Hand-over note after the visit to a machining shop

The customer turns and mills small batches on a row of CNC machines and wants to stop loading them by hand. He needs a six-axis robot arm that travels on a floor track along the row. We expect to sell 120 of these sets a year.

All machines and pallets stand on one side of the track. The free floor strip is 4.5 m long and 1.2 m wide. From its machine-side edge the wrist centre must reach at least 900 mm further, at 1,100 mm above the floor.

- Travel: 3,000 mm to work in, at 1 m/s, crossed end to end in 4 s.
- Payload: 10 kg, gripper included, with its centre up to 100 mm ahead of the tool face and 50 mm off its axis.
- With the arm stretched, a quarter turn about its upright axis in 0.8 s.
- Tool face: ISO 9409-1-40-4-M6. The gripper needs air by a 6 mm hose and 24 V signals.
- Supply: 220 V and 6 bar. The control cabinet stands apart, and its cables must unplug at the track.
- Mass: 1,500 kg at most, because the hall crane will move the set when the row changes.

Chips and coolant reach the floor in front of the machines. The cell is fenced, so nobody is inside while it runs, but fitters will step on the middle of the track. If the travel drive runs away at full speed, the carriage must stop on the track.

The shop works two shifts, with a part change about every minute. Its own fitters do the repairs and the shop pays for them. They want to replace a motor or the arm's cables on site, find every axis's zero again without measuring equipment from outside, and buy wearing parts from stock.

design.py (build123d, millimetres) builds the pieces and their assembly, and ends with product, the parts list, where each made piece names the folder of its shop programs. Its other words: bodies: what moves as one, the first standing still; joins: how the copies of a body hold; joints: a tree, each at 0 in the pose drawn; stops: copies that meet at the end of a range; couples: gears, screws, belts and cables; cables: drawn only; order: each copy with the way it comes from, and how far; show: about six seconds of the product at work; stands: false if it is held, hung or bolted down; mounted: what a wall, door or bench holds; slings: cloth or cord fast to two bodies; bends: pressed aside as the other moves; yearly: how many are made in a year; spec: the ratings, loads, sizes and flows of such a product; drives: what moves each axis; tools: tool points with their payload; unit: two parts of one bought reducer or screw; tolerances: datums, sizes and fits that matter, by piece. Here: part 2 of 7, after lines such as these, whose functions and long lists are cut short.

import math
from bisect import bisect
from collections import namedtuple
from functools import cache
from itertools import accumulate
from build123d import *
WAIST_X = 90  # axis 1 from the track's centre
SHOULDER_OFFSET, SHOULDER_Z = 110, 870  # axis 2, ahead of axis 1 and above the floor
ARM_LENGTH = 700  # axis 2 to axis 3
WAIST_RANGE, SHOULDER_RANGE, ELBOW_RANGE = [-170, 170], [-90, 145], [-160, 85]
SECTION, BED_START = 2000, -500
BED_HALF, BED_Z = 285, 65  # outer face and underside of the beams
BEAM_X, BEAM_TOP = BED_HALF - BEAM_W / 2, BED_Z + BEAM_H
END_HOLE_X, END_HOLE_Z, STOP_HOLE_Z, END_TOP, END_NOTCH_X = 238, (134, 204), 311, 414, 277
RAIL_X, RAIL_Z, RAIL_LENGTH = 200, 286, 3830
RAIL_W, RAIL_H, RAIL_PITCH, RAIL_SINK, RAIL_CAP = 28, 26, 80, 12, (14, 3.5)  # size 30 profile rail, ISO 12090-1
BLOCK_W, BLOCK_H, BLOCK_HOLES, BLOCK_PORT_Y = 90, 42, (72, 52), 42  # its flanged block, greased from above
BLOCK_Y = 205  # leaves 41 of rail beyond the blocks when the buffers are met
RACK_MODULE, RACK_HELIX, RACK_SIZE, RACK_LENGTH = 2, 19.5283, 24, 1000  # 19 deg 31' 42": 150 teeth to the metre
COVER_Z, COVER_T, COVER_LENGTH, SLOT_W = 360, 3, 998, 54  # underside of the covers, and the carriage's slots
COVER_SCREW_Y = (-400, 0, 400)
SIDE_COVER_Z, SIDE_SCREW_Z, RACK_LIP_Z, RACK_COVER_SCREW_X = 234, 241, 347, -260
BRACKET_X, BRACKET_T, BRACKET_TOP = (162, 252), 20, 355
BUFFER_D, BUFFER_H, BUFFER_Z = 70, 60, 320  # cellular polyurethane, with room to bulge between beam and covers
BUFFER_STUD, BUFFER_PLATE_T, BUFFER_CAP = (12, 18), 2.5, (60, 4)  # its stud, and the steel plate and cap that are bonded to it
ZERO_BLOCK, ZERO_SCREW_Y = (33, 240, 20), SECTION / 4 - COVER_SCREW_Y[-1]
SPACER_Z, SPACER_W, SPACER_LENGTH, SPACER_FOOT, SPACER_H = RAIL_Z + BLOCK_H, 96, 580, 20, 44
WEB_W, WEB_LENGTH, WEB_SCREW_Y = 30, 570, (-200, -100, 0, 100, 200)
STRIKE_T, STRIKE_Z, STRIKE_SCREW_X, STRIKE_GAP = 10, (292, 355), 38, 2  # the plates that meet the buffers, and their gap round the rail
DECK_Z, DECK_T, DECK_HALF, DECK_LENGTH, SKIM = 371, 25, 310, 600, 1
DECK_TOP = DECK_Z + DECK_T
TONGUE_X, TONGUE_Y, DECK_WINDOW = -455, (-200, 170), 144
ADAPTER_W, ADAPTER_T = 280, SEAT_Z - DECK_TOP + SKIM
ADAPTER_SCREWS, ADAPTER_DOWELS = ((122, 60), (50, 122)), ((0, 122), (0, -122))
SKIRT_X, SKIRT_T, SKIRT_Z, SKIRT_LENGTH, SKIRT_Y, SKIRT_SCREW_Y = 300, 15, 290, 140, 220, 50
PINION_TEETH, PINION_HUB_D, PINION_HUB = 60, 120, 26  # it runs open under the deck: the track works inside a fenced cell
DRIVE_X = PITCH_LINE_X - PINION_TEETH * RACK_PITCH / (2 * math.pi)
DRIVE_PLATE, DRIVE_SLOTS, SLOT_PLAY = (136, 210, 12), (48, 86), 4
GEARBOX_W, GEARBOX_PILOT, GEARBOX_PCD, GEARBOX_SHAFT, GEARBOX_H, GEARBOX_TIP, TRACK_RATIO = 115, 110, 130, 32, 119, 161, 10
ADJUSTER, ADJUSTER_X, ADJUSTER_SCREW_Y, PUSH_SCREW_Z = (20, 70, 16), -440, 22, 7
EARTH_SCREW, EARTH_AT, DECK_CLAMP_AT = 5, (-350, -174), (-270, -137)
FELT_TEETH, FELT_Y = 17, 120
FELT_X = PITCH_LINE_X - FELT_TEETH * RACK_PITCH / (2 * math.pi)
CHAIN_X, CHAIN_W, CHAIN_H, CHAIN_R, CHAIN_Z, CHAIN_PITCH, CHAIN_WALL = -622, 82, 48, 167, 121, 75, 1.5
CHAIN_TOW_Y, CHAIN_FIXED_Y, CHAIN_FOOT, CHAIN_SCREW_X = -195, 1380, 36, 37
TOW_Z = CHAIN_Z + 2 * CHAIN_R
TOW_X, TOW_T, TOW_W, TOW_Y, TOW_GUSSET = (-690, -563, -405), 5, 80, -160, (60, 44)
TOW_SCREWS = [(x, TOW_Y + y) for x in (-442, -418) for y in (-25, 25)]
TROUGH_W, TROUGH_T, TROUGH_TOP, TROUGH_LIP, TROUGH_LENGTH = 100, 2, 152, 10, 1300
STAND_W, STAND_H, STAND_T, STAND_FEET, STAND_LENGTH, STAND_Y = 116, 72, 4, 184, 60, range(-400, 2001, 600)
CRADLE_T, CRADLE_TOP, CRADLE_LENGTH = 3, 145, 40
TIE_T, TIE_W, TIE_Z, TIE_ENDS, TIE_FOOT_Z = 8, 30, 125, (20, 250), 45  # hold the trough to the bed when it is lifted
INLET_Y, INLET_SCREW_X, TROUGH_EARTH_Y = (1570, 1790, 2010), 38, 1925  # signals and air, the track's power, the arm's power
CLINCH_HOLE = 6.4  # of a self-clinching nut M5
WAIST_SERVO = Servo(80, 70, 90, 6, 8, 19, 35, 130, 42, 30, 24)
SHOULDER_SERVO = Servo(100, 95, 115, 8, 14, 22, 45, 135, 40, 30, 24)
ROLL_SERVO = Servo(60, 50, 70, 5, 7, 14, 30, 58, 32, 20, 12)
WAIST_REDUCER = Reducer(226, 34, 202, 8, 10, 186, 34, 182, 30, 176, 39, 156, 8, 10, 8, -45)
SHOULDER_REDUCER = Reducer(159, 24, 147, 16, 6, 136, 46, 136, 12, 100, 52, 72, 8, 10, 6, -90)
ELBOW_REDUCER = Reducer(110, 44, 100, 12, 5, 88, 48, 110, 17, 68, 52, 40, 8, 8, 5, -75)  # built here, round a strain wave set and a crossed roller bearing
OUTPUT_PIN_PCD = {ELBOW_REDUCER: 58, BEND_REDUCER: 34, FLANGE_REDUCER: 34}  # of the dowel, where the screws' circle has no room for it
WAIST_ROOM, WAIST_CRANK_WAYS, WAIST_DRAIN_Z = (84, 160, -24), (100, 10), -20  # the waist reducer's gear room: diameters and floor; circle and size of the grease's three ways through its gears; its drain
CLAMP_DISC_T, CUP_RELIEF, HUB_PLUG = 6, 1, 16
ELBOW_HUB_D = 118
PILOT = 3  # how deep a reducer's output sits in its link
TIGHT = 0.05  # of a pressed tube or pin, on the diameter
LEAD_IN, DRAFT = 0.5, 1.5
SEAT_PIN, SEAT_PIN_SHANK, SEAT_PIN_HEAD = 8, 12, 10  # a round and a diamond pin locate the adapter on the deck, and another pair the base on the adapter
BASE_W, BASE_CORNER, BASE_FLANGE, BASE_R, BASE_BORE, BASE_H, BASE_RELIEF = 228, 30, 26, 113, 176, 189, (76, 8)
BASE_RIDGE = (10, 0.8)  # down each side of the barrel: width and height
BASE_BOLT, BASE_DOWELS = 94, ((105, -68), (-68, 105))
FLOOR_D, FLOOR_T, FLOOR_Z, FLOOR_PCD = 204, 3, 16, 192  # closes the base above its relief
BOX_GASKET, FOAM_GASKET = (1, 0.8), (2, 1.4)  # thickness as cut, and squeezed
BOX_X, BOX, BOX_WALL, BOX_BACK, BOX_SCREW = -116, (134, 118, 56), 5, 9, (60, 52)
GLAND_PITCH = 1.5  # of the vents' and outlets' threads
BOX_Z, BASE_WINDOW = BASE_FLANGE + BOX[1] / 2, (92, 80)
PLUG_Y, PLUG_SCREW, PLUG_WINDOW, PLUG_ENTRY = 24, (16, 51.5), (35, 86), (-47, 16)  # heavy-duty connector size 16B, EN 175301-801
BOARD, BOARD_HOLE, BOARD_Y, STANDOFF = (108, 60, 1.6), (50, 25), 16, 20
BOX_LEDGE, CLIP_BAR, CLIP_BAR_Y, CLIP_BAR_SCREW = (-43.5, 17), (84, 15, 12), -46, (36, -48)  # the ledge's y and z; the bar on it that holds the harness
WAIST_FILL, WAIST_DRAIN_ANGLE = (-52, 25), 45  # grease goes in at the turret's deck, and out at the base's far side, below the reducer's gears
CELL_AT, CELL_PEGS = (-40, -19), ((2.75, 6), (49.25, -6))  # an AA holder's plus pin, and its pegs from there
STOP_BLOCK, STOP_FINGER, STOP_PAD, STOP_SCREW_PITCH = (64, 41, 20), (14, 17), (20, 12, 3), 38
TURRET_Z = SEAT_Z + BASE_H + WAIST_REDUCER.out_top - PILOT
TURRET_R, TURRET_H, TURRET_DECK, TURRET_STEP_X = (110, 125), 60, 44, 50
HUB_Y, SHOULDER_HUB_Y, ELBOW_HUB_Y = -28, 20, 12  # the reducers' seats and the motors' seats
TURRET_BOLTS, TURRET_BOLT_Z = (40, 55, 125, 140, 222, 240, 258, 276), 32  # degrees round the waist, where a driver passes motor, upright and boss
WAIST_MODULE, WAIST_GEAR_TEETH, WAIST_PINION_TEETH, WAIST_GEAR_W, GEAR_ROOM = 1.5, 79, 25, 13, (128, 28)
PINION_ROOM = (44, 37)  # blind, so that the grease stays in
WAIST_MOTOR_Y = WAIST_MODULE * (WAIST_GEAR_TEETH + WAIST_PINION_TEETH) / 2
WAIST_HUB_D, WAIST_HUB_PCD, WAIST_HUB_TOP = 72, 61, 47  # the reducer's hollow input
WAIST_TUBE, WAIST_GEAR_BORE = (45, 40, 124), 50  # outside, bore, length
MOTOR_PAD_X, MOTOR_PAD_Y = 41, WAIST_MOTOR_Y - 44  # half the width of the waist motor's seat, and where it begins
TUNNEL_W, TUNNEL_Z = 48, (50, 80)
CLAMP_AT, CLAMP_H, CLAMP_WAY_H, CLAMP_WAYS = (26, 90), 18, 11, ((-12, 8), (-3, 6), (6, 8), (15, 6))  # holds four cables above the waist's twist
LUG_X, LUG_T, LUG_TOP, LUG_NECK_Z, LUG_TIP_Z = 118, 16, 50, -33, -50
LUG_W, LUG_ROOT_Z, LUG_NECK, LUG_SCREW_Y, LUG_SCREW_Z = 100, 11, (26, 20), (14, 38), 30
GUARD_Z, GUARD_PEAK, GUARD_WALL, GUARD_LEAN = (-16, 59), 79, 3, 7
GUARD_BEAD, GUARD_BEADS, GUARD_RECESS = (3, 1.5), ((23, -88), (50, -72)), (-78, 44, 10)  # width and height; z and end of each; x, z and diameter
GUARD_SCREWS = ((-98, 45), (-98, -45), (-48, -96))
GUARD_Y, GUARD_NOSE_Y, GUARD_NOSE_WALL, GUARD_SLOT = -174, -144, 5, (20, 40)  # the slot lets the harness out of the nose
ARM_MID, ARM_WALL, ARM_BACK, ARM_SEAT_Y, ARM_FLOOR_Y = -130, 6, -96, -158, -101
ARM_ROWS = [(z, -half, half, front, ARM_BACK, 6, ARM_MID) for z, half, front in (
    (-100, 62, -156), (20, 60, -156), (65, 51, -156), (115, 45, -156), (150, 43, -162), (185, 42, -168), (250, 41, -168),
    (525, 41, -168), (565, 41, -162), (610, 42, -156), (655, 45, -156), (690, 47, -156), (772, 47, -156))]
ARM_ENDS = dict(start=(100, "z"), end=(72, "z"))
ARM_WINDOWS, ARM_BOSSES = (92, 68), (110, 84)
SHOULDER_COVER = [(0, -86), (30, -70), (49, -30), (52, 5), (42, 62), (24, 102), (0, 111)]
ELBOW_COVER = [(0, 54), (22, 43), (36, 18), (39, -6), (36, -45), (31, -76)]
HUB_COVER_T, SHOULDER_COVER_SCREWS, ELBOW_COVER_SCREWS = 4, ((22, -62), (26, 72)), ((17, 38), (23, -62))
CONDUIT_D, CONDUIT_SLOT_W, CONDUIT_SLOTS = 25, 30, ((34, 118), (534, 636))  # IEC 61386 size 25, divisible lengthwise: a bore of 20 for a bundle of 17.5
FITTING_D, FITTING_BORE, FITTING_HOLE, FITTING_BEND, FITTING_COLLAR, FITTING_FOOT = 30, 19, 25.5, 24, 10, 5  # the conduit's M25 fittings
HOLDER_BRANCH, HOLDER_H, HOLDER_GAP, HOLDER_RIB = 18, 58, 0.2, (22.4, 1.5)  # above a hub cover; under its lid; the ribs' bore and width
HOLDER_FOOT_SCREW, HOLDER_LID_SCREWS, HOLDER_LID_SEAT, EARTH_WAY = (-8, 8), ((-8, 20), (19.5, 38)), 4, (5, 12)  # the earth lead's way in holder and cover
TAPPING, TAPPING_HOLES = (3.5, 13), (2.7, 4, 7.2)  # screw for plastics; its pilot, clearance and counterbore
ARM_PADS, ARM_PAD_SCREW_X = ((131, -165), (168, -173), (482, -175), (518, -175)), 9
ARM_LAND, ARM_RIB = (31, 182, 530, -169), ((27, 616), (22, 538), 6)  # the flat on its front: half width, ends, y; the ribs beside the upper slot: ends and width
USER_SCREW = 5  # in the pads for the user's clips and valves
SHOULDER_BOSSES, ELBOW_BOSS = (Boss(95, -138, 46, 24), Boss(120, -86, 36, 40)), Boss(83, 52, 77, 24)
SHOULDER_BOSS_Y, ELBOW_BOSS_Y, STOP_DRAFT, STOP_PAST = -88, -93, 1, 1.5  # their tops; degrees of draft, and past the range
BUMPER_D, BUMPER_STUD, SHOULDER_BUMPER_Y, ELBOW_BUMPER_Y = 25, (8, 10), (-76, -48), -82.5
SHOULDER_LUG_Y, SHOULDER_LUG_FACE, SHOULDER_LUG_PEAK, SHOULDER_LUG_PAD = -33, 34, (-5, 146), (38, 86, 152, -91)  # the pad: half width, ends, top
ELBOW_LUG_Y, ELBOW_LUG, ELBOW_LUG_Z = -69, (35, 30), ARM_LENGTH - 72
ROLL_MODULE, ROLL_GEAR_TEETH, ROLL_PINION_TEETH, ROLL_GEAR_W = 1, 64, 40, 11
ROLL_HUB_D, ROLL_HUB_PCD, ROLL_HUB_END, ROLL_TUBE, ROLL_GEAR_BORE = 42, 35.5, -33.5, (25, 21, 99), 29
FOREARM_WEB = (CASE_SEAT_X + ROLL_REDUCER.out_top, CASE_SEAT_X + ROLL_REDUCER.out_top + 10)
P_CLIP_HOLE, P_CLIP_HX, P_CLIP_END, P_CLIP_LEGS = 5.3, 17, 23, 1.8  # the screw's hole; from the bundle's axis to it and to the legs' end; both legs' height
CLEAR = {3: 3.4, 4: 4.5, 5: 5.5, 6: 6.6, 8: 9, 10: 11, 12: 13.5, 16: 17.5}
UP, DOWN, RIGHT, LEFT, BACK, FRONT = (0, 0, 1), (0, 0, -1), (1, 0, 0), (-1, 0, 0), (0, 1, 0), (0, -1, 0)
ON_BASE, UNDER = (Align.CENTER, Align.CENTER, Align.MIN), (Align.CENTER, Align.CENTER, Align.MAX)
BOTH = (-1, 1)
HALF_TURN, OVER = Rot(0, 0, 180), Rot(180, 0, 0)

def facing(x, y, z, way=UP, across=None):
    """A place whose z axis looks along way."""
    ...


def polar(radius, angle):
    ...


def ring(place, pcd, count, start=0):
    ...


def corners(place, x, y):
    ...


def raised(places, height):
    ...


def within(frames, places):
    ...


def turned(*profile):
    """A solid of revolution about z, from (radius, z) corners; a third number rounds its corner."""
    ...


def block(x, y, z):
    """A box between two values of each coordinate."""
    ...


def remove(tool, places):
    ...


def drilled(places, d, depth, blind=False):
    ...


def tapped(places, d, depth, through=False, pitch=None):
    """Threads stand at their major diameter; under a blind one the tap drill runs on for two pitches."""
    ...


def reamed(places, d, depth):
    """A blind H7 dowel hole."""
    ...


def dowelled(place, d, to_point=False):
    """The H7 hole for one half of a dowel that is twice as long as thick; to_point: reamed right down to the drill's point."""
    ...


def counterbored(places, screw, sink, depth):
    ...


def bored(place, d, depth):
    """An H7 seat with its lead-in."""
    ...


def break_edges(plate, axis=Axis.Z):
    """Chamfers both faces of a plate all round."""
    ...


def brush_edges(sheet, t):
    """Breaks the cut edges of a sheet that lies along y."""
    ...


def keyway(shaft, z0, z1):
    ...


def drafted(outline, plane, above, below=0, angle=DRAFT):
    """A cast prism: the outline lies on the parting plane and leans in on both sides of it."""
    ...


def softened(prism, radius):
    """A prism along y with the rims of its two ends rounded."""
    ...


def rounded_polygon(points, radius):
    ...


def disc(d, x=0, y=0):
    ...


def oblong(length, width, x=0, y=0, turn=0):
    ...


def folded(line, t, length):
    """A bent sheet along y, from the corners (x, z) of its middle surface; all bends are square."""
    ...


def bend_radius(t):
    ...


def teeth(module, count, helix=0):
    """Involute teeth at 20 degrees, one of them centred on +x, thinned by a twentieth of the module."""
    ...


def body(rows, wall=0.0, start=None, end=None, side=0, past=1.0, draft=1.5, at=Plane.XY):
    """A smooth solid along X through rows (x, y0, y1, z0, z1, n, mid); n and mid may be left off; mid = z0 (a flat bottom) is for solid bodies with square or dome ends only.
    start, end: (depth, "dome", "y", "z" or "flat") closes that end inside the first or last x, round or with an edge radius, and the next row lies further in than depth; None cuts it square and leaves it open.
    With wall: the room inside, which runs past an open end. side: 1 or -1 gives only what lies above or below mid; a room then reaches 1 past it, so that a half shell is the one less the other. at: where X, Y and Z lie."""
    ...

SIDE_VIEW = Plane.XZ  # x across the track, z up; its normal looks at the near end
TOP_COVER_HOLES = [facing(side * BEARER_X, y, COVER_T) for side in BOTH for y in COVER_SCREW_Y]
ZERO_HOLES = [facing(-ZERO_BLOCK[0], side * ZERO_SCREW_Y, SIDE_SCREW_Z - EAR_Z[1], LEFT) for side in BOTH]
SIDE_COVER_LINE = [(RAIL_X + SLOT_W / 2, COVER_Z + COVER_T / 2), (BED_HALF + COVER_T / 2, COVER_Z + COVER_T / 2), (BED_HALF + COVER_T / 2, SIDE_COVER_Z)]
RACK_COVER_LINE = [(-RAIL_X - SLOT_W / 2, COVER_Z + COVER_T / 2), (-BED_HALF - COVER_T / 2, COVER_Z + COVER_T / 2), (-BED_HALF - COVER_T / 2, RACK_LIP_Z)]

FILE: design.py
@cache
def make_buffer_bracket():
    """Origin: on the beam, under the rail's centre line. It stands against the end plate, whose upper screw holds it."""
    with BuildPart() as bracket:
        with Locations((sum(BRACKET_X) / 2 - RAIL_X, 0)):
            Box(BRACKET_X[1] - BRACKET_X[0], BRACKET_T, BRACKET_TOP - BEAM_TOP, align=ON_BASE)
        tapped([facing(0, -BRACKET_T / 2, BUFFER_Z - BEAM_TOP, FRONT)], BUFFER_STUD[0], BRACKET_T, through=True)
        tapped([facing(END_HOLE_X - RAIL_X, -BRACKET_T / 2, STOP_HOLE_Z - BEAM_TOP, FRONT)], 12, BRACKET_T, through=True)
    return bracket.part


@cache
def make_top_cover():
    with BuildPart() as cover:
        Box(2 * RAIL_X - SLOT_W, COVER_LENGTH, COVER_T, align=ON_BASE)
        brush_edges(cover, COVER_T)
        drilled(TOP_COVER_HOLES, CLEAR[6], COVER_T)
    return cover.part


@cache
def make_side_cover():
    with BuildPart() as cover:
        add(folded(SIDE_COVER_LINE, COVER_T, COVER_LENGTH))
        brush_edges(cover, COVER_T)
        drilled([facing(BED_HALF + COVER_T, y, SIDE_SCREW_Z, RIGHT) for y in COVER_SCREW_Y], CLEAR[5], COVER_T)
    return cover.part


@cache
def make_rack_cover():
    with BuildPart() as cover:
        add(folded(RACK_COVER_LINE, COVER_T, COVER_LENGTH))
        brush_edges(cover, COVER_T)
        drilled([facing(RACK_COVER_SCREW_X, y, COVER_Z + COVER_T) for y in COVER_SCREW_Y], CLEAR[5], COVER_T)
    return cover.part


@cache
def make_zero_block():
    """The datum from which the carriage's skirt is measured after a motor change. Origin: its inner lower edge."""
    with BuildPart() as bar:
        Box(*ZERO_BLOCK, align=(Align.MAX, Align.CENTER, Align.MIN))
        counterbored(ZERO_HOLES, 5, 12, ZERO_BLOCK[0])
    return bar.part


# ================================================================ carriage
SPACER_HOLES = [hole for side in BOTH for hole in corners(Pos(0, side * BLOCK_Y, SPACER_FOOT), BLOCK_HOLES[0] / 2, BLOCK_HOLES[1] / 2)]
WEB_HOLES = [facing(side * RAIL_X, y, DECK_T) for side in BOTH for y in WEB_SCREW_Y]
STRIKE_HOLES = [facing(side * STRIKE_SCREW_X, 0, SPACER_FOOT / 2, FRONT) for side in BOTH]
SPACER_ENDS = [Rot(0, 0, turn) * Pos(0, -SPACER_LENGTH / 2) for turn in (0, 180)]
GREASE_WAYS = [Pos(0, side * (BLOCK_Y + BLOCK_PORT_Y)) for side in BOTH]
NIPPLE_HOLES = within([Pos(side * RAIL_X, 0, DECK_T) for side in BOTH], GREASE_WAYS)
ADAPTER_HOLES = [hole for x, y in ADAPTER_SCREWS for hole in corners(Pos(0, 0, ADAPTER_T), x, y)]
SKIRT_PLACES = corners(Pos(), SKIRT_X, SKIRT_Y)
SKIRT_HOLES = [facing(0, side * SKIRT_SCREW_Y, 0) for side in BOTH]
ADJUSTER_HOLES = [facing(0, side * ADJUSTER_SCREW_Y, 0) for side in BOTH]
DRIVE_HOLES = corners(Pos(), *DRIVE_SLOTS)
DECK_SEATS = [(WAIST_X, ADAPTER_W + 12, ADAPTER_W + 12), (DRIVE_X, DRIVE_PLATE[0] + 14, DRIVE_PLATE[1] + 12)]  # middle, width, length
PINION_SET_SCREW = facing(PINION_HUB_D / 2, 0, RACK_SIZE / 2 + PINION_HUB / 2, RIGHT)


@cache
def make_block_spacer():
    """A foot on two guide blocks, and a web through the slot, pointed to part the brushes. A drilling leads grease to each block."""
    with BuildPart() as spacer:
        Box(SPACER_W, SPACER_LENGTH, SPACER_FOOT, align=ON_BASE)
        half = [(WEB_W / 2, WEB_LENGTH / 2 - 40), (3, WEB_LENGTH / 2), (-3, WEB_LENGTH / 2), (-WEB_W / 2, WEB_LENGTH / 2 - 40)]
        with BuildSketch():
            Polygon(*half, *[(-x, -y) for x, y in half], align=None)
        extrude(amount=SPACER_H)
        counterbored(SPACER_HOLES, 10, 10, SPACER_FOOT)
        tapped([facing(0, y, SPACER_H) for y in WEB_SCREW_Y], 10, 17)
        tapped(within(SPACER_ENDS, STRIKE_HOLES), 6, 12)
        drilled(raised(GREASE_WAYS, SPACER_H), 5.5, SPACER_H)
    return spacer.part


@cache
def make_strike_plate():
    """Straddles the rail, and meets a buffer's cap above and on both sides of it. Origin: the lower edge of the spacer's end."""
    low, top, notch_z = (z - SPACER_Z for z in (*STRIKE_Z, RAIL_Z + RAIL_H + STRIKE_GAP))
    notch_x = RAIL_W / 2 + STRIKE_GAP
    half = [(notch_x, notch_z), (notch_x, low), (SPACER_W / 2, low), (SPACER_W / 2, top)]
    with BuildPart() as plate:
        extrude(SIDE_VIEW * rounded_polygon(half + [(-x, z) for x, z in half[::-1]], 3), amount=STRIKE_T)
        drilled(raised(STRIKE_HOLES, STRIKE_T), CLEAR[6], STRIKE_T)
    return plate.part


@cache
def make_carriage_plate():
    """The deck, with a tongue on the left for the drive. Its seats are skimmed."""
    half, top = DECK_LENGTH / 2, Pos(0, 0, DECK_T)
    outline = [(DECK_HALF, -half), (DECK_HALF, half), (-DECK_HALF, half), (-DECK_HALF, TONGUE_Y[1]), (TONGUE_X, TONGUE_Y[1]), (TONGUE_X, TONGUE_Y[0]), (-DECK_HALF, TONGUE_Y[0]), (-DECK_HALF, -half)]
    with BuildPart() as deck:
        with BuildSketch():
            add(rounded_polygon(outline, 8))
            with Locations((DRIVE_X, 0)):
                RectangleRounded(DECK_WINDOW, DECK_WINDOW, 10, mode=Mode.SUBTRACT)
        extrude(amount=DECK_T)
        break_edges(deck)
        with BuildSketch(Plane.XY.offset(DECK_T)):
            for x, width, length in DECK_SEATS:
                with Locations((x, 0)):
                    RectangleRounded(width, length, 6)
        extrude(amount=-SKIM, mode=Mode.SUBTRACT)
        with Locations(*[(side * RAIL_X, 0) for side in BOTH]):
            Box(WEB_W + 4, 2 * DECK_LENGTH, 2 * SKIM, mode=Mode.SUBTRACT)
        counterbored(WEB_HOLES, 10, 12, DECK_T)
        counterbored(within([top * place for place in SKIRT_PLACES], SKIRT_HOLES), 6, 7, DECK_T)
        tapped(within([Pos(WAIST_X, 0, DECK_T - ADAPTER_T)], ADAPTER_HOLES) + within([top * Pos(DRIVE_X, 0)], DRIVE_HOLES) + [top * Pos(FELT_X, FELT_Y)], 10, DECK_T, through=True)
        tapped(within([top * Pos(ADJUSTER_X, 0)], ADJUSTER_HOLES) + [top * Pos(x, y) for x, y in TOW_SCREWS], 6, 14)
        tapped([top * Pos(*EARTH_AT)], EARTH_SCREW, 10)
        tapped(NIPPLE_HOLES, 6, 8)
        drilled(NIPPLE_HOLES, 5, DECK_T)
        tapped([top * Pos(*DECK_CLAMP_AT)], 5, 9)
        drilled([facing(WAIST_X + x, y, DECK_T - SKIM) for x, y in ADAPTER_DOWELS], SEAT_PIN, SEAT_PIN_SHANK, blind=True)  # reamed; the pins stand on their floors
    return deck.part


@cache
def make_arm_adapter():
    with BuildPart() as adapter:
        with BuildSketch():
            RectangleRounded(ADAPTER_W, ADAPTER_W, 12)
        extrude(amount=ADAPTER_T)
        break_edges(adapter)
        counterbored(ADAPTER_HOLES, 10, 11, ADAPTER_T)
        tapped(corners(Pos(0, 0, ADAPTER_T), BASE_BOLT, BASE_BOLT), 16, ADAPTER_T, through=True)
        drilled([facing(x, y, ADAPTER_T) for x, y in ADAPTER_DOWELS], SEAT_PIN, ADAPTER_T)
        reamed([facing(x, y, ADAPTER_T) for x, y in BASE_DOWELS], SEAT_PIN, SEAT_PIN_SHANK)
    return adapter.part


@cache
def make_skirt():
    """Hangs from the deck's edge and sweeps the side of the bed clear. Origin: the middle of its top."""
    with BuildPart() as skirt:
        Box(SKIRT_T, SKIRT_LENGTH, DECK_Z - SKIRT_Z, align=UNDER)
        tapped(SKIRT_HOLES, 6, 14)
    return skirt.part


@cache
def make_drive_plate():
    """Carries the gearbox, and slides in its slots to set the backlash."""
    width, length, t = DRIVE_PLATE
    with BuildPart() as plate:
        with BuildSketch():
            RectangleRounded(width, length, 8)
            with Locations(*DRIVE_HOLES):
                SlotCenterToCenter(SLOT_PLAY, CLEAR[10], mode=Mode.SUBTRACT)
        extrude(amount=t)
        bored(Pos(0, 0, t), GEARBOX_PILOT, t)
        drilled(ring(Pos(0, 0, t), GEARBOX_PCD, 4, 45), CLEAR[8], t)
    return plate.part


@cache
def make_adjuster():
    with BuildPart() as adjuster:
        Box(*ADJUSTER, align=ON_BASE)
        counterbored(raised(ADJUSTER_HOLES, ADJUSTER[2]), 6, 7, ADJUSTER[2])
        tapped([facing(-ADJUSTER[0] / 2, 0, PUSH_SCREW_Z, LEFT)], 6, ADJUSTER[0], through=True)
    return adjuster.part


# ================================================================ chain trough and tow bracket
TOW_LINE = [(TOW_X[0], TOW_Z - TOW_T / 2), (TOW_X[1] - TOW_T / 2, TOW_Z - TOW_T / 2), (TOW_X[1] - TOW_T / 2, DECK_TOP + TOW_T / 2), (TOW_X[2], DECK_TOP + TOW_T / 2)]
symmetric = lambda half: [(-x, z) for x, z in half] + half[::-1]
TROUGH_LINE = symmetric([(TROUGH_W / 2 + TROUGH_LIP, TROUGH_TOP - TROUGH_T / 2), ((TROUGH_W - TROUGH_T) / 2, TROUGH_TOP - TROUGH_T / 2), ((TROUGH_W - TROUGH_T) / 2, CHAIN_Z - TROUGH_T / 2)])
STAND_LINE = symmetric([(STAND_FEET / 2, STAND_T / 2), ((STAND_W - STAND_T) / 2, STAND_T / 2), ((STAND_W - STAND_T) / 2, STAND_H - STAND_T / 2)])
CRADLE_LINE = symmetric([((TROUGH_W + CRADLE_T) / 2, CRADLE_TOP), ((TROUGH_W + CRADLE_T) / 2, STAND_H + CRADLE_T / 2)])
TIE_X = (CHAIN_X + (STAND_W + TIE_T) / 2, -BED_HALF - TIE_T / 2)
TIE_LINE = [(TIE_X[0], TIE_ENDS[0]), (TIE_X[0], TIE_Z), (TIE_X[1], TIE_Z), (TIE_X[1], TIE_ENDS[1])]
TIE_BEAM_HOLE, TIE_FOOT_HOLE = facing(TIE_X[1] - TIE_T / 2, 0, SIDE_SCREW_Z, LEFT), facing(TIE_X[0] + TIE_T / 2, 0, TIE_FOOT_Z, RIGHT)
TROUGH_Y = (BED_START + TROUGH_LENGTH / 2, BED_START + 1.5 * TROUGH_LENGTH)  # two lengths, which meet in a cradle
TOW_CHAIN_HOLES = [facing(CHAIN_X + side * CHAIN_SCREW_X, CHAIN_TOW_Y + CHAIN_FOOT - 12, TOW_Z) for side in BOTH]
TROUGH_HOLES = [facing(CHAIN_X + side * x, y, CHAIN_Z) for x, y in ((CHAIN_SCREW_X, CHAIN_FIXED_Y + CHAIN_FOOT - 12), *[(INLET_SCREW_X, y + 40) for y in INLET_Y]) for side in BOTH]
TROUGH_EARTH = facing(CHAIN_X, TROUGH_EARTH_Y, CHAIN_Z, UP, FRONT)


@cache
def make_tow_bracket():
    with BuildPart() as bracket:
        add(folded(TOW_LINE, TOW_T, TOW_W))
        drilled([facing(x, y - TOW_Y, DECK_TOP + TOW_T) for x, y in TOW_SCREWS], CLEAR[6], TOW_T)
        tapped(within([Pos(0, -TOW_Y)], TOW_CHAIN_HOLES), 5, TOW_T, through=True)
    return bracket.part


@cache
def make_tow_gusset():
    """Origin: the inner corner of the bracket, whose bend it clears."""
    (length, height), clear = TOW_GUSSET, bend_radius(TOW_T)
    with BuildPart() as gusset:
        with BuildSketch(SIDE_VIEW):
            Polygon((clear, 0), (length, 0), (length, 14), (5, height), (0, height - 2), (0, clear), align=None)
        extrude(amount=TOW_T / 2, both=True)
    return gusset.part


@cache
def make_trough():
    with BuildPart() as trough:
        add(folded(TROUGH_LINE, TROUGH_T, TROUGH_LENGTH))
        brush_edges(trough, TROUGH_T)
        drilled(within([Pos(-CHAIN_X, -TROUGH_Y[1])], [*TROUGH_HOLES, TROUGH_EARTH]), CLINCH_HOLE, TROUGH_T)
    return trough.part


@cache
def make_trough_stand():
    with BuildPart() as stand:
        add(folded(STAND_LINE, STAND_T, STAND_LENGTH))
        drilled([facing(side * (STAND_FEET / 2 - 12), 0, STAND_T) for side in BOTH], CLEAR[8], STAND_T)  # floor anchors
        tapped([facing(STAND_W / 2, 0, TIE_FOOT_Z, RIGHT)], 4, STAND_T, through=True)  # takes a tie
    return stand.part


@cache
def make_trough_cradle():
    return folded(CRADLE_LINE, CRADLE_T, CRADLE_LENGTH)


@cache
def make_trough_tie():
    """Bent flat bar from the beam's side to a stand's leg."""
    with BuildPart() as tie:
        add(folded(TIE_LINE, TIE_T, TIE_W))
        drilled([TIE_BEAM_HOLE], CLEAR[5], TIE_T)
        drilled([TIE_FOOT_HOLE], CLEAR[4], TIE_T)
    return tie.part


# ================================================================ base and turret
WAIST_SEAT = Pos(0, 0, BASE_H)
BOX_PLACE = facing(BOX_X, 0, BOX_Z, LEFT, FRONT)  # its z looks away from the base, its y up
STOP_PLACE = facing(BOX_X, 0, BASE_H, LEFT, FRONT)
STOP_HOLES = [Pos(side * STOP_SCREW_PITCH / 2, -(STOP_BLOCK[1] + STOP_FINGER[1]) / 2) for side in BOTH]
PLUG_PLACES = [Pos(side * PLUG_Y, 0, BOX[2]) for side in BOTH]
BOX_VENTS = [facing(0, BOX[1] / 2, 38, BACK), facing(BOX[0] / 2, 30, 28, RIGHT)]
BOARD_HOLES = corners(facing(0, BOARD_Y, BOX[2] - BOX_BACK, DOWN), *BOARD_HOLE)
SHOULDER_AT = (SHOULDER_OFFSET, SHOULDER_Z - TURRET_Z)
SHOULDER_SEAT = facing(SHOULDER_AT[0], HUB_Y, SHOULDER_AT[1], FRONT)
SHOULDER_MOTOR_SEAT = facing(SHOULDER_AT[0], SHOULDER_HUB_Y, SHOULDER_AT[1], BACK)
WAIST_MOTOR_SEAT = Pos(0, WAIST_MOTOR_Y, TURRET_DECK)
TURRET_HOLES = [Pos(*polar(WAIST_REDUCER.out_pcd / 2, angle)) for angle in TURRET_BOLTS]
LUG_PLACE = facing(LUG_X, 0, 0, RIGHT)
LUG_HOLES = [Pos(side * y, LUG_SCREW_Z) for side in BOTH for y in LUG_SCREW_Y]
FLOOR_PLACE = facing(0, 0, FLOOR_Z, DOWN)
FLOOR_HOLES = ring(Pos(), FLOOR_PCD, 6)
WAIST_FILL_HOLE = Pos(*WAIST_FILL, TURRET_DECK - 4)
WAIST_DRAIN = Rot(0, 0, WAIST_DRAIN_ANGLE) * facing(BASE_R - 3.5, 0, WAIST_DRAIN_Z, RIGHT)  # from the reducer's seat
CLIP_BAR_HOLES = [facing(side * CLIP_BAR_SCREW[0], CLIP_BAR_SCREW[1], BOX_LEDGE[1], DOWN) for side in BOTH]
BOX_CLIPS = [facing(side * PLUG_Y, CLIP_BAR_Y + CLIP_BAR[1] / 2, BOX_LEDGE[1] - CLIP_BAR[2] / 2, BACK, (-side, 0, 0)) for side in (1, -1)]  # behind the power plug and the signal plug
CLAMP_PLACE = facing(CLAMP_AT[0], SHOULDER_HUB_Y - 3, CLAMP_AT[1], BACK)
GUARD_SEAT_Z = TURRET_DECK - 4


def servo_holes(place, servo):
    """A 40 frame has two screws, the larger ones four."""
    return ring(place, servo.pcd, 2 if servo.frame == 40 else 4, 45)


def case_holes(place, reducer):
    return ring(place, reducer.pcd, reducer.screws, 180 / reducer.screws)


def output_holes(place, reducer):
    return ring(place, reducer.out_pcd, reducer.out_screws, 180 / reducer.out_screws)


def case_pin(reducer):
    return Pos(*polar(reducer.pcd / 2, reducer.pin_angle))


def output_pin(reducer):
    return Pos(OUTPUT_PIN_PCD.get(reducer, reducer.out_pcd) / 2, 0, reducer.out_top)


def stop_boss(boss, axis, top):
    """Stands on the parting plane, beside an axis at (x, z)."""
    x, z = polar(boss.radius, boss.angle)
    outline = oblong(max(boss.length, boss.width), min(boss.length, boss.width), axis[0] + x, axis[1] + z, boss.angle + 90 * (boss.length > boss.width))
    return drafted(outline, SIDE_VIEW, -top, angle=STOP_DRAFT)


def grease_holes(x, z, hub_d, reducer, angles):
    """Fill and drain plugs in the rim of a hub, behind the reducer's spigot."""
    return [facing(x, HUB_Y + reducer.spigot_length + 12, z, FRONT) * Rot(0, 0, angle) * facing(hub_d / 2 - 1, 0, 0, RIGHT) for angle in angles]


def grease_ports(places, wall):
    """Tapped for a sunk M8 plug, and drilled right through the wall."""
    tapped(raised(places, 4), 8, 14.5, through=True)
    drilled(places, 6.8, wall + 2)


SHOULDER_GREASE_HOLES = grease_holes(*SHOULDER_AT, SHOULDER_REDUCER.d, SHOULDER_REDUCER, (0, 90))
ELBOW_GREASE_HOLES = grease_holes(0, 0, ELBOW_HUB_D, ELBOW_REDUCER, (165, 255))

def base_body(stock=0):
    """The base as it leaves the mould, parted on top of its flange; stock lies on the faces that are machined."""
    parting, top, lean = Plane.XY.offset(BASE_FLANGE), BASE_H + stock, math.tan(math.radians(1))
    flange = rounded_polygon([polar(BASE_W / math.sqrt(2), 45 + 90 * k) for k in range(4)], BASE_CORNER)
    barrel = turned((0, BASE_FLANGE), (BASE_R + 4, BASE_FLANGE), (BASE_R + 1.2, BASE_FLANGE + 1.2), (BASE_R, BASE_FLANGE + 4), (BASE_R - lean * (top - BASE_FLANGE), top), (0, top))
    back = BOX_X - 2.5 - lean * BASE_H
    with BuildPart() as base:
        add(barrel & drafted(flange, parting, top, angle=1))
        add(drafted(flange, parting, 0, BASE_FLANGE + stock))
        add(drafted(oblong(2 * (BASE_R + BASE_RIDGE[1]), BASE_RIDGE[0], turn=90), parting, top - BASE_FLANGE, angle=1))
        for half, height in ((BOX[0] / 2 + 2, BOX[1]), (STOP_BLOCK[0] / 2 + 5, BASE_H - STOP_FINGER[1] - BASE_FLANGE), (STOP_FINGER[0] / 2 + 8, top - BASE_FLANGE)):
            add(drafted(rounded_polygon([(back, -half), (-70, -half), (-70, half), (back, half)], 3.5), parting, height, angle=1))
        width, height = BASE_RELIEF
        extrude(SIDE_VIEW * rounded_polygon([(-width / 2 - 4, -height), (width / 2 + 4, -height), (width / 2 - 4, height), (4 - width / 2, height)], 4), amount=BASE_W, both=True, mode=Mode.SUBTRACT)
    return base.part


def base_core(beyond=0):
    with BuildPart() as core:
        with Locations((0, 0, -beyond)):
            Cylinder(BASE_BORE / 2, BASE_H + 2 * beyond, align=ON_BASE)
        with BuildSketch(Plane(BOX_PLACE).offset(8 + beyond)):
            RectangleRounded(*BASE_WINDOW, 12)
        extrude(amount=-70 - beyond)
    return core.part


@cache
def make_base():
    with BuildPart() as base:
        add(base_body())
        add(base_core(), mode=Mode.SUBTRACT)
        add(block((BOX_X - 20, BOX_X), (-BASE_W, BASE_W), (0, BASE_H)), mode=Mode.SUBTRACT)
        bored(WAIST_SEAT, WAIST_REDUCER.spigot, WAIST_REDUCER.spigot_length + 2)
        tapped(case_holes(WAIST_SEAT, WAIST_REDUCER), 10, 20)
        dowelled(WAIST_SEAT * case_pin(WAIST_REDUCER), WAIST_REDUCER.pin)
        bored(facing(0, 0, 0, DOWN), FLOOR_D + 2, FLOOR_Z)
        tapped(within([FLOOR_PLACE], FLOOR_HOLES), 4, 9)
        counterbored(corners(Pos(0, 0, BASE_FLANGE), BASE_BOLT, BASE_BOLT), 16, 2, BASE_FLANGE)
        drilled([Pos(x, y, BASE_FLANGE) for x, y in BASE_DOWELS], SEAT_PIN, BASE_FLANGE)
        tapped(corners(BOX_PLACE, *BOX_SCREW), 5, 12)
        tapped(within([STOP_PLACE], STOP_HOLES), 10, 18)
        grease_ports([WAIST_SEAT * WAIST_DRAIN], BASE_R - WAIST_REDUCER.spigot / 2)
    return base.part


@cache
def make_base_floor():
    with BuildPart() as floor:
        Cylinder(FLOOR_D / 2, FLOOR_T, align=ON_BASE)
        drilled(raised(FLOOR_HOLES, FLOOR_T), CLEAR[4], FLOOR_T)
    return floor.part


@cache
def make_stop_block():
    """The turret's lug meets the pads on its finger just past either end of the waist's range. Origin: the finger's tip, in the inner face."""
    (width, height, t), (finger, length) = STOP_BLOCK, STOP_FINGER
    with BuildPart() as stop:
        extrude(rounded_polygon(symmetric([(finger / 2, 0), (finger / 2, -length), (width / 2, -length), (width / 2, -height)]), 2), amount=t, dir=UP)
        counterbored(raised(STOP_HOLES, t), 10, 10, t)
    return stop.part


def box_outline():
    with BuildSketch() as outline:
        RectangleRounded(*BOX[:2], 7)
    return outline.sketch


def box_room(ledge=False):
    with BuildSketch() as room:
        Rectangle(BOX[0] - 2 * BOX_WALL, BOX[1] - 2 * BOX_WALL)
        if ledge:
            with Locations((0, BOX_LEDGE[0])):
                Rectangle(*BOX[:2], align=(Align.CENTER, Align.MAX), mode=Mode.SUBTRACT)
        with Locations(*corners(Pos(), BOX_SCREW[0] + 5, BOX_SCREW[1] + 5)):
            RectangleRounded(22, 22, 5, mode=Mode.SUBTRACT)
        offset(amount=-6.5, kind=Kind.INTERSECTION)
        offset(amount=6.5)
    return room.sketch


@cache
def make_box_gasket():
    with BuildPart() as gasket:
        extrude(box_outline(), amount=BOX_GASKET[0], dir=UP)
        extrude(box_room(), amount=BOX_GASKET[0], dir=UP, mode=Mode.SUBTRACT)
        drilled(corners(Pos(0, 0, BOX_GASKET[0]), *BOX_SCREW), CLEAR[5], BOX_GASKET[0])
    return gasket.part


@cache
def make_connector_box():
    """Open toward the base, at z = 0."""
    depth = BOX[2]
    with BuildPart() as box:
        extrude(box_outline(), amount=depth, dir=UP)
        extrude(box_room(), amount=BOX_LEDGE[1], dir=UP, mode=Mode.SUBTRACT)
        extrude(box_room(ledge=True), amount=depth - BOX_BACK, dir=UP, mode=Mode.SUBTRACT)
        tapped(CLIP_BAR_HOLES, 4, 10)
        with BuildSketch():
            with Locations(*[(side * PLUG_Y, 0) for side in BOTH]):
                RectangleRounded(*PLUG_WINDOW, 3.5)
        extrude(amount=depth, mode=Mode.SUBTRACT)
        counterbored(corners(Pos(0, 0, depth), *BOX_SCREW), 5, 16, depth)
        for hole in [hole for place in PLUG_PLACES for hole in corners(place, *PLUG_SCREW)]:
            tapped([hole], 4, BOX_BACK, through=hole.position.Y > BOX_LEDGE[0])  # blind in the ledge
        tapped(BOARD_HOLES, 3, 6)
        tapped(BOX_VENTS, 12, BOX_WALL, through=True, pitch=GLAND_PITCH)
    return box.part


@cache
def make_clip_bar():
    """Carries the two clips that take the waist's twist and pull off the plugs' contacts. Origin: the connector box's."""
    with BuildPart() as bar:
        with Locations((0, CLIP_BAR_Y, BOX_LEDGE[1])):
            Box(*CLIP_BAR, align=UNDER)
        drilled(raised(CLIP_BAR_HOLES, CLIP_BAR[2]), CLEAR[4], CLIP_BAR[2])
        tapped(within(BOX_CLIPS, [Pos(P_CLIP_HX, 0)]), 5, CLIP_BAR[1], through=True)
    return bar.part


@cache
def make_backup_board():
    with BuildPart() as board:
        Box(*BOARD, align=ON_BASE)
        drilled(corners(Pos(0, 0, BOARD[2]), *BOARD_HOLE), 3.2, BOARD[2])
        drilled([Pos(*CELL_AT) * Pos(x, y, BOARD[2]) for x, y in CELL_PEGS], 2.6, BOARD[2])
    return board.part


def turret_body(stock=0):
    """The turret as it leaves the mould, parted at y = 0."""
    hub_r, (hub_x, hub_z), flare = SHOULDER_REDUCER.d / 2, SHOULDER_AT, (TURRET_R[1] - TURRET_R[0]) / TURRET_H
    low = -5.5
    deck = rounded_polygon([(-140, low), (140, low), (140, TURRET_H), (TURRET_STEP_X + 8, TURRET_H), (TURRET_STEP_X, TURRET_DECK), (-140, TURRET_DECK)], 6)
    tangent = [Vector(hub_x, hub_z) + Vector(*polar(hub_r - 1, angle)) for angle in (175, 80, -20)]
    with BuildSketch() as upright:
        with BuildLine():
            Line((TURRET_R[1] - 8, 36), tangent[2])
            ThreePointArc(*tangent[::-1])
            ThreePointArc(tangent[0], (10, 135), (-50, 52))
            Polyline((-50, 52), (-56, 36), (TURRET_R[1] - 8, 36))
        make_face()
    recess = rounded_polygon([(33, 72), (52, 72), (80, 128), (74, 146), (33, 160)], 7)
    hub = disc(2 * hub_r + 1, hub_x, hub_z)
    with BuildPart() as turret:
        add(turned((0, low), (TURRET_R[0] + flare * low, low), (TURRET_R[1], TURRET_H), (0, TURRET_H)) & drafted(deck, SIDE_VIEW, 130, 130, 1))
        add(softened(drafted(upright.sketch, SIDE_VIEW, -HUB_Y - 3, SHOULDER_HUB_Y - 3), 4))
        add(drafted(hub, SIDE_VIEW, stock - HUB_Y, SHOULDER_HUB_Y + stock, 1))
        add(drafted(rounded_polygon([(-47, 10), (47, 10), (47, TURRET_DECK + 5), (-47, TURRET_DECK + 5)], 4), SIDE_VIEW, 0, WAIST_MOTOR_Y + 46, 1))
        add(drafted(rounded_polygon([(90, low + 1), (LUG_X + stock + 2, low + 1), (LUG_X + stock + 2, LUG_TOP), (90, LUG_TOP)], 2), SIDE_VIEW, LUG_W / 2 + 2, LUG_W / 2 + 2))
        for face, way in ((HUB_Y, 1), (SHOULDER_HUB_Y, -1)):
            extrude(SIDE_VIEW.offset(-face) * recess, amount=14, dir=(0, way, 0), taper=5, mode=Mode.SUBTRACT)
        arch = rounded_polygon([(side * TUNNEL_W / 2, TUNNEL_Z[k]) for side, k in ((-1, 0), (1, 0), (1, 1), (-1, 1))], 10)
        for way, depth in ((-1, -HUB_Y), (1, SHOULDER_HUB_Y)):  # the harness's way through the upright
            extrude(SIDE_VIEW * arch, amount=depth, dir=(0, way, 0), taper=-DRAFT, mode=Mode.SUBTRACT)
        for boss in SHOULDER_BOSSES:
            add(stop_boss(boss, SHOULDER_AT, SHOULDER_BOSS_Y))
    return turret.part


@cache
def make_turret():
    """Origin: on the waist axis, in its lower face."""
    under = facing(0, 0, 0, DOWN)
    with BuildPart() as turret:
        add(turret_body())
        Box(400, 400, 20, align=UNDER, mode=Mode.SUBTRACT)
        add(block((LUG_X, 150), (-60, 60), (0, LUG_TOP)), mode=Mode.SUBTRACT)
        extrude(SIDE_VIEW.offset(-MOTOR_PAD_Y) * oblong(2 * MOTOR_PAD_X + 20, 20, 0, TURRET_DECK + 10), amount=-TURRET_R[1], mode=Mode.SUBTRACT)
        bored(under, WAIST_REDUCER.out, PILOT)
        drilled([under], *GEAR_ROOM)
        bored(under * Pos(0, 0, -GEAR_ROOM[1]), WAIST_TUBE[0], TUNNEL_Z[0] - GEAR_ROOM[1] + 7)
        bored(WAIST_MOTOR_SEAT, WAIST_SERVO.pilot, 4)
        drilled([WAIST_MOTOR_SEAT], *PINION_ROOM)
        tapped(servo_holes(WAIST_MOTOR_SEAT, WAIST_SERVO), 6, 10)
        counterbored(raised(TURRET_HOLES, TURRET_H), 10, TURRET_H - TURRET_BOLT_Z, TURRET_H)
        bored(SHOULDER_SEAT, SHOULDER_REDUCER.spigot, SHOULDER_REDUCER.spigot_length + 1)
        bored(SHOULDER_MOTOR_SEAT, SHOULDER_SERVO.pilot, SHOULDER_HUB_Y - HUB_Y)
        tapped(case_holes(SHOULDER_SEAT, SHOULDER_REDUCER), 6, 13)
        tapped(servo_holes(SHOULDER_MOTOR_SEAT, SHOULDER_SERVO), 8, 18)
        tapped(within([LUG_PLACE], LUG_HOLES), 10, 17)
        dowelled(SHOULDER_SEAT * case_pin(SHOULDER_REDUCER), SHOULDER_REDUCER.pin, to_point=True)
        dowelled(Pos(0, 0, PILOT - WAIST_REDUCER.out_top) * output_pin(WAIST_REDUCER) * OVER, WAIST_REDUCER.pin)
        drilled([Pos(0, 0, TURRET_H) * case_pin(WAIST_REDUCER)], WAIST_REDUCER.pin, TURRET_H)  # takes the mastering pin
        tapped([CLAMP_PLACE], 5, 11)
        grease_ports(SHOULDER_GREASE_HOLES, (SHOULDER_REDUCER.d - SHOULDER_SERVO.pilot) / 2)
        grease_ports([WAIST_FILL_HOLE], TURRET_DECK - GEAR_ROOM[1] - 3)
        drilled([Pos(x, y, TURRET_DECK) for x, y in GUARD_SCREWS], 14, TURRET_DECK - GUARD_SEAT_Z)
        tapped([Pos(x, y, GUARD_SEAT_Z) for x, y in GUARD_SCREWS], 5, 10)
    return turret.part


@cache
def make_stop_lug():
    """Its neck holds the drive's peak torque; in a runaway it bends, before its screws give, and is replaced. Origin: in its inner face, level with the turret's underside."""
    root, tip = LUG_NECK
    with BuildPart() as lug:
        half = [(LUG_W / 2, LUG_TOP - 1), (LUG_W / 2, LUG_ROOT_Z), (root / 2, LUG_ROOT_Z), (tip / 2, LUG_NECK_Z), (tip / 2, LUG_TIP_Z)]
        extrude(rounded_polygon(symmetric(half), 3), amount=LUG_T, dir=UP)
        counterbored(raised(LUG_HOLES, LUG_T), 10, 10, LUG_T)
    return lug.part


GUARD_NOSE = Pos(24, GUARD_NOSE_Y, TURRET_DECK) * Rot(0, -16, 0) * facing(0, 0, 0, RIGHT, UP)  # where the conduit leaves; its y looks to the near side


@cache
def make_cable_guard():
    """Wraps the back and the near side of the turret, with a hood over the harness. Origin: the turret's."""
    low, high = GUARD_Z

    def shell(inset):
        plan = [(-140, 70), (-140, -70), (-88, GUARD_Y), (60, GUARD_Y), (60, 70)]
        side = [(-150, low - 1 - inset), (23 - inset, low - 1 - inset), (23 - inset, high - 16 - 0.3 * inset), (-0.4 * inset, GUARD_PEAK + 1 - 1.1 * inset), (-16, GUARD_PEAK + 1 - 1.1 * inset), (-46, high - inset), (-150, high - inset)]
        with BuildPart() as solid:
            with BuildSketch(Plane.XY.offset(GUARD_PEAK + 2)):
                add(rounded_polygon(plan, 24))
                if inset:
                    offset(amount=-inset)
            extrude(amount=GUARD_PEAK + 2 - low + inset, dir=DOWN, taper=GUARD_LEAN)
            extrude(SIDE_VIEW * rounded_polygon(side, 5), amount=200, both=True, mode=Mode.INTERSECT)
            add(block((-62 - inset, 100), (HUB_Y - 1 - inset, 100), (low - 10, 100)), mode=Mode.SUBTRACT)
        return solid.part

    with BuildPart() as guard:
        add(shell(0))
        proud = shell(-GUARD_BEAD[1])
        for z, end in GUARD_BEADS:
            add(proud & block((-160, end), (GUARD_Y - 10, 80), (z, z + GUARD_BEAD[0])))
        x, z, d = GUARD_RECESS
        drilled([Pos(x, GUARD_Y, GUARD_PEAK + 2) * Rot(GUARD_LEAN, 0, 0) * facing(0, -1, z - GUARD_PEAK - 2, FRONT)], d, 2)
        add(shell(GUARD_WALL), mode=Mode.SUBTRACT)
        with Locations(*[(x, y, GUARD_SEAT_Z) for x, y in GUARD_SCREWS]):
            Cylinder(9, high - GUARD_SEAT_Z - 1, align=ON_BASE)
        add(turned((0, low - 1), (WAIST_REDUCER.d / 2 + 3, low - 1), (WAIST_REDUCER.d / 2 + 3, 16), (123.5, TURRET_DECK + 1), (0, TURRET_DECK + 1)), mode=Mode.SUBTRACT)
        with Locations(*[(x, y, GUARD_SEAT_Z) for x, y in GUARD_SCREWS]):
            Cylinder(6.5, 8, align=ON_BASE)
        counterbored([Pos(x, y, high + 2) for x, y in GUARD_SCREWS], 5, high + 2 - GUARD_SEAT_Z - 8, high + 2 - GUARD_SEAT_Z)
        add(block((-TUNNEL_W / 2 + 4, 1), (HUB_Y - 5, HUB_Y), (TURRET_DECK, GUARD_PEAK - 4)), mode=Mode.SUBTRACT)
        with Locations(GUARD_NOSE):
            Cylinder(20.5, 12, align=UNDER)
        drilled(raised([GUARD_NOSE], -GUARD_NOSE_WALL), 36, 8)  # room for the lock nut
        drilled([GUARD_NOSE], FITTING_HOLE, GUARD_NOSE_WALL)
        remove(block((-GUARD_SLOT[0] / 2, GUARD_SLOT[0] / 2), (-GUARD_SLOT[1], 0), (-13, 8)), [GUARD_NOSE])
    return guard.part


def spur_gear(module, count, width, seat, pcd, screw, bore):
    """A ring gear screwed to a reducer's hollow input, which sits 2 deep in it. Origin: the input's end face."""
    with BuildPart() as gear:
        extrude(Pos(0, 0, -2) * teeth(module, count), amount=width, dir=UP)
        bored(facing(0, 0, -2, DOWN), seat, 2)
        Hole(bore / 2)
        drilled(ring(Pos(0, 0, width - 2), pcd, 6, 30), CLEAR[screw], width)
    return gear.part


def motor_pinion(module, count, width, shaft, hub_d, hub, screw):
    """Keyed to a servo's shaft, with a set screw. Origin: the hub's end; the teeth lie above the hub."""
    with BuildPart() as pinion:
        extrude(Pos(0, 0, hub) * teeth(module, count), amount=width, dir=UP)
        Cylinder(hub_d / 2, hub, align=ON_BASE)
        bored(facing(0, 0, 0, DOWN), shaft, hub + width)
        keyway(shaft, 0, hub + width)
        tapped([facing(0, hub_d / 2, hub / 2, BACK)], screw, hub_d / 2, through=True)
    return pinion.part


WAIST_PINION, ROLL_PINION = (WAIST_GEAR_W + 2, WAIST_SERVO.shaft, 32, 14, 5), (ROLL_GEAR_W + 1, ROLL_SERVO.shaft, 28, 12, 4)  # width, bore, hub, its length, set screw


@cache
def make_waist_gear():
    return spur_gear(WAIST_MODULE, WAIST_GEAR_TEETH, WAIST_GEAR_W, WAIST_HUB_D, WAIST_HUB_PCD, 5, WAIST_GEAR_BORE)


@cache
def make_waist_pinion():
    return motor_pinion(WAIST_MODULE, WAIST_PINION_TEETH, *WAIST_PINION)


def tube_outside(tube, grip):
    """A cable tube from its pressed end at z = 0: the seat, a collar to stop on, the shank that its seal runs on."""
    r, length = tube[0] / 2, tube[2]
    seat = r + TIGHT / 2
    return [(seat - LEAD_IN, 0), (seat, -2 * LEAD_IN), (seat, -grip), (r + 1.5, -grip), (r + 1.5, -grip - 2), (r, -grip - 2), (r, 2 - length), (r - 0.8, -length)]


WAIST_TUBE_OUTSIDE, ROLL_TUBE_OUTSIDE = tube_outside(WAIST_TUBE, TURRET_DECK - GEAR_ROOM[1] - 1), tube_outside(ROLL_TUBE, FOREARM_WEB[1] - FOREARM_WEB[0])


@cache
def make_waist_tube():
    return turned((WAIST_TUBE[1] / 2, 0), *WAIST_TUBE_OUTSIDE, (WAIST_TUBE[1] / 2, -WAIST_TUBE[2]))


@cache
def make_roll_tube():
    return turned((ROLL_TUBE[1] / 2, 0), *ROLL_TUBE_OUTSIDE, (ROLL_TUBE[1] / 2, -ROLL_TUBE[2]))


# ================================================================ lower arm
ARM_PLANE = Plane((0, 0, 0), x_dir=UP, z_dir=BACK)
ARM_HUBS = [(z, reducer, HUB_Y - reducer.out_top, window, boss) for z, reducer, window, boss in zip((0, ARM_LENGTH), (SHOULDER_REDUCER, ELBOW_REDUCER), ARM_WINDOWS, ARM_BOSSES)]
HUB_COVER_HOLES = [[Pos(side * x, z) for x, z in screws for side in BOTH] for screws in (SHOULDER_COVER_SCREWS, ELBOW_COVER_SCREWS)]
HUB_COVER_PLACES = [facing(0, ARM_SEAT_Y, z, FRONT) for z in (0, ARM_LENGTH)]
ARM_EARTH = facing(0, ARM_FLOOR_Y, -16, FRONT, UP)
HOLDER_WAYS, HOLDER_TURN = (Pos(), HALF_TURN), facing(0, 0, HOLDER_BRANCH + FITTING_BEND, DOWN, LEFT)  # of each holder on its cover; where its bend begins
HOLDER_FOOT_HOLES = [Pos(HOLDER_FOOT_SCREW[0], side * HOLDER_FOOT_SCREW[1]) for side in BOTH]
HOLDER_LID_HOLES = [facing(HOLDER_LID_SEAT, y, z, RIGHT) for y, z in HOLDER_LID_SCREWS]


def cover_outline(half, grow=0):
    """A hub cover's outline from the points of its right half, grown about its hub."""
    points = [Vector(x, z) + Vector(x, z).normalized() * grow for x, z in half]
    left = [Vector(-p.X, p.Y) for p in points if p.X > 0]
    if half[-1][0]:
        edges = [Edge.make_spline(left[::-1] + points), Edge.make_line(points[-1], left[-1])]
    else:
        edges = [Edge.make_spline(points + left[::-1], periodic=True)]
    return Wire(edges)


def flank(boss, limit, way):
    """A flank of the shoulder's lug, in the side view. Its y looks at the boss, a bumper's length away, when the shoulder is just past its limit."""
    return Rot(0, 0, boss.angle + limit + way * STOP_PAST) * Pos(boss.radius, way * (boss.length / 2 + BUMPER_D)) * Rot(0, 0, 90 + 90 * way)


LUG_FOOT = SIDE_VIEW.offset(-ARM_FLOOR_Y)
SHOULDER_FLANKS = [flank(*stop) for stop in zip(SHOULDER_BOSSES, SHOULDER_RANGE, BOTH)]
ELBOW_FLANKS = [Pos(side * ELBOW_LUG[0] / 2, ELBOW_LUG_Z) * Rot(0, 0, -90 * side) for side in BOTH]
BUMPER_SEATS = [LUG_FOOT.location * face * Rot(-STOP_DRAFT, 0, 0) * facing(0, 0, ARM_FLOOR_Y - y, BACK)
                for faces, heights in ((SHOULDER_FLANKS, SHOULDER_BUMPER_Y), (ELBOW_FLANKS, [ELBOW_BUMPER_Y])) for face in faces for y in heights]


@cache
def arm_room():
    """What the core leaves. It follows the flat on the front, so that the wall stays even."""
    half, low, high, front = ARM_LAND
    with BuildPart() as room:
        add(body(ARM_ROWS, ARM_WALL, at=ARM_PLANE, **ARM_ENDS))
        add(drafted(rounded_polygon(symmetric([(half - 2, low + ARM_WALL), (half - 2, high)]), 4), SIDE_VIEW.offset(-front - 2 * ARM_WALL), ARM_WALL, angle=15))
    return room.part


def arm_body(stock=0):
    """The lower arm's outside as it leaves the mould, parted at ARM_MID."""
    with BuildPart() as arm:
        add(body(ARM_ROWS, at=ARM_PLANE, **ARM_ENDS))
        for (z, _, seat, _, boss), half, place in zip(ARM_HUBS, (SHOULDER_COVER, ELBOW_COVER), HUB_COVER_PLACES):
            add(drafted(disc(boss + 1.4, 0, z), SIDE_VIEW.offset(-ARM_BACK + 14), 0, seat + PILOT + stock - ARM_BACK + 14))
            add(Solid.make_loft([place * Pos(0, 0, height) * cover_outline(half, grow) for height, grow in ((-12, 1.6), (stock, 1 - stock / 20))]))
        for z, top in ARM_PADS:
            add(drafted(oblong(34, 22, 0, z), SIDE_VIEW.offset(-top - 12), 12, angle=5))
        half, low, high, front = ARM_LAND
        add(drafted(rounded_polygon(symmetric([(half, low), (half, high)]), 3), SIDE_VIEW.offset(-front - 4.5), 4.5, angle=8))
        (x0, z0), (x1, z1), width = ARM_RIB
        for side in BOTH:  # they follow the front down from the cover's seat to the flat
            start, end = Vector(side * x0, ARM_SEAT_Y + 6, z0), Vector(side * x1, front + 5, z1)
            way = (end - start).normalized()
            add(drafted(oblong((end - start).length, width + 3), Plane((start + end) / 2, x_dir=way, z_dir=way.cross(Vector(RIGHT))), 5, angle=16))
        half, low, high, top = SHOULDER_LUG_PAD
        add(drafted(rounded_polygon(symmetric([(half, low), (half, high)]), 12), LUG_FOOT, 0, top - ARM_FLOOR_Y, 10))
        ends = [(face * Pos(side * SHOULDER_LUG_FACE / 2, 0)).position for face in SHOULDER_FLANKS for side in (1, -1)]
        add(drafted(rounded_polygon([*ends, SHOULDER_LUG_PEAK], 3), LUG_FOOT, 0, SHOULDER_LUG_Y - ARM_FLOOR_Y, STOP_DRAFT))
        ends = [(face * Pos(side * ELBOW_LUG[1] / 2, 0)).position for face in ELBOW_FLANKS for side in (1, -1)]
        add(drafted(rounded_polygon(ends, 2.5), LUG_FOOT, 0, ELBOW_LUG_Y - ARM_FLOOR_Y, STOP_DRAFT))
    return arm.part


def conduit_slots(beyond=0):
    with BuildPart() as slots:
        with BuildSketch(SIDE_VIEW.offset(-ARM_MID)):
            for low, high in CONDUIT_SLOTS:
                add(oblong(high - low, CONDUIT_SLOT_W, 0, (low + high) / 2, 90))
        extrude(amount=45 + beyond)
    return slots.part


@cache
def make_lower_arm():
    """Origin: on the shoulder axis, in the plane of the forearm."""
    with BuildPart() as arm:
        add(arm_body())
        add(arm_room(), mode=Mode.SUBTRACT)
        add(conduit_slots(), mode=Mode.SUBTRACT)
        for (z, reducer, seat, window, _), place, screws in zip(ARM_HUBS, HUB_COVER_PLACES, HUB_COVER_HOLES):
            drilled([place], window, ARM_FLOOR_Y - ARM_SEAT_Y)
            tapped(within([place], screws), 4, 2 * ARM_WALL, through=True)
            bored(facing(0, seat + PILOT, z, BACK), reducer.out, PILOT)
            drilled(output_holes(facing(0, ARM_FLOOR_Y, z, FRONT), reducer), CLEAR[reducer.out_screw], seat - ARM_FLOOR_Y)
            dowelled(facing(0, HUB_Y, z, FRONT) * output_pin(reducer) * OVER, reducer.pin, to_point=True)
            drilled([place * case_pin(reducer)], reducer.pin, ARM_BACK + 1 - ARM_SEAT_Y)  # takes the mastering pin
        drilled([facing(0, ARM_FLOOR_Y, ARM_LENGTH, FRONT)], CLEAR[HUB_PLUG], HUB_Y - ELBOW_REDUCER.out_top - ARM_FLOOR_Y)  # way to the elbow hub's plug
        tapped([facing(side * ARM_PAD_SCREW_X, top, z, FRONT) for z, top in ARM_PADS for side in BOTH], USER_SCREW, 7)
        tapped([ARM_EARTH], EARTH_SCREW, 10)
        tapped(BUMPER_SEATS, BUMPER_STUD[0], BUMPER_STUD[1] + 2)
    return arm.part


def hub_cover(half, screws, slot, holder):
    with BuildPart() as cover:
        extrude(Face(cover_outline(half)), amount=HUB_COVER_T, dir=UP)
        extrude(oblong(slot[1] - slot[0] + 20, CONDUIT_SLOT_W, 0, sum(slot) / 2 + math.copysign(10, slot[0]), 90), amount=HUB_COVER_T, mode=Mode.SUBTRACT)
        drilled(raised(screws, HUB_COVER_T), CLEAR[4], HUB_COVER_T)
        drilled(within([holder], raised(HOLDER_FOOT_HOLES, HUB_COVER_T)), TAPPING_HOLES[1], HUB_COVER_T)
    return cover.part


@cache
def make_shoulder_cover():
    with BuildPart() as cover:
        add(hub_cover(SHOULDER_COVER, HUB_COVER_HOLES[0], CONDUIT_SLOTS[0], HOLDER_WAYS[0]))
        Hole(EARTH_WAY[1] / 2)  # the earth lead's terminal passes it
    return cover.part


@cache
def make_elbow_cover():
    return hub_cover(ELBOW_COVER, HUB_COVER_HOLES[1], [z - ARM_LENGTH for z in CONDUIT_SLOTS[1]], HOLDER_WAYS[1])


def fitting_bend(d, collar):
    """A quarter turn from the origin, going up, over to +y, and the collar that grips the conduit."""
    with BuildPart() as bend:
        with BuildSketch():
            Circle(d / 2)
        revolve(axis=Axis((0, FITTING_BEND, 0), LEFT), revolution_arc=90)
        with Locations(facing(0, FITTING_BEND, FITTING_BEND, BACK)):
            Cylinder(collar / 2, FITTING_COLLAR, align=ON_BASE)
    return bend.part
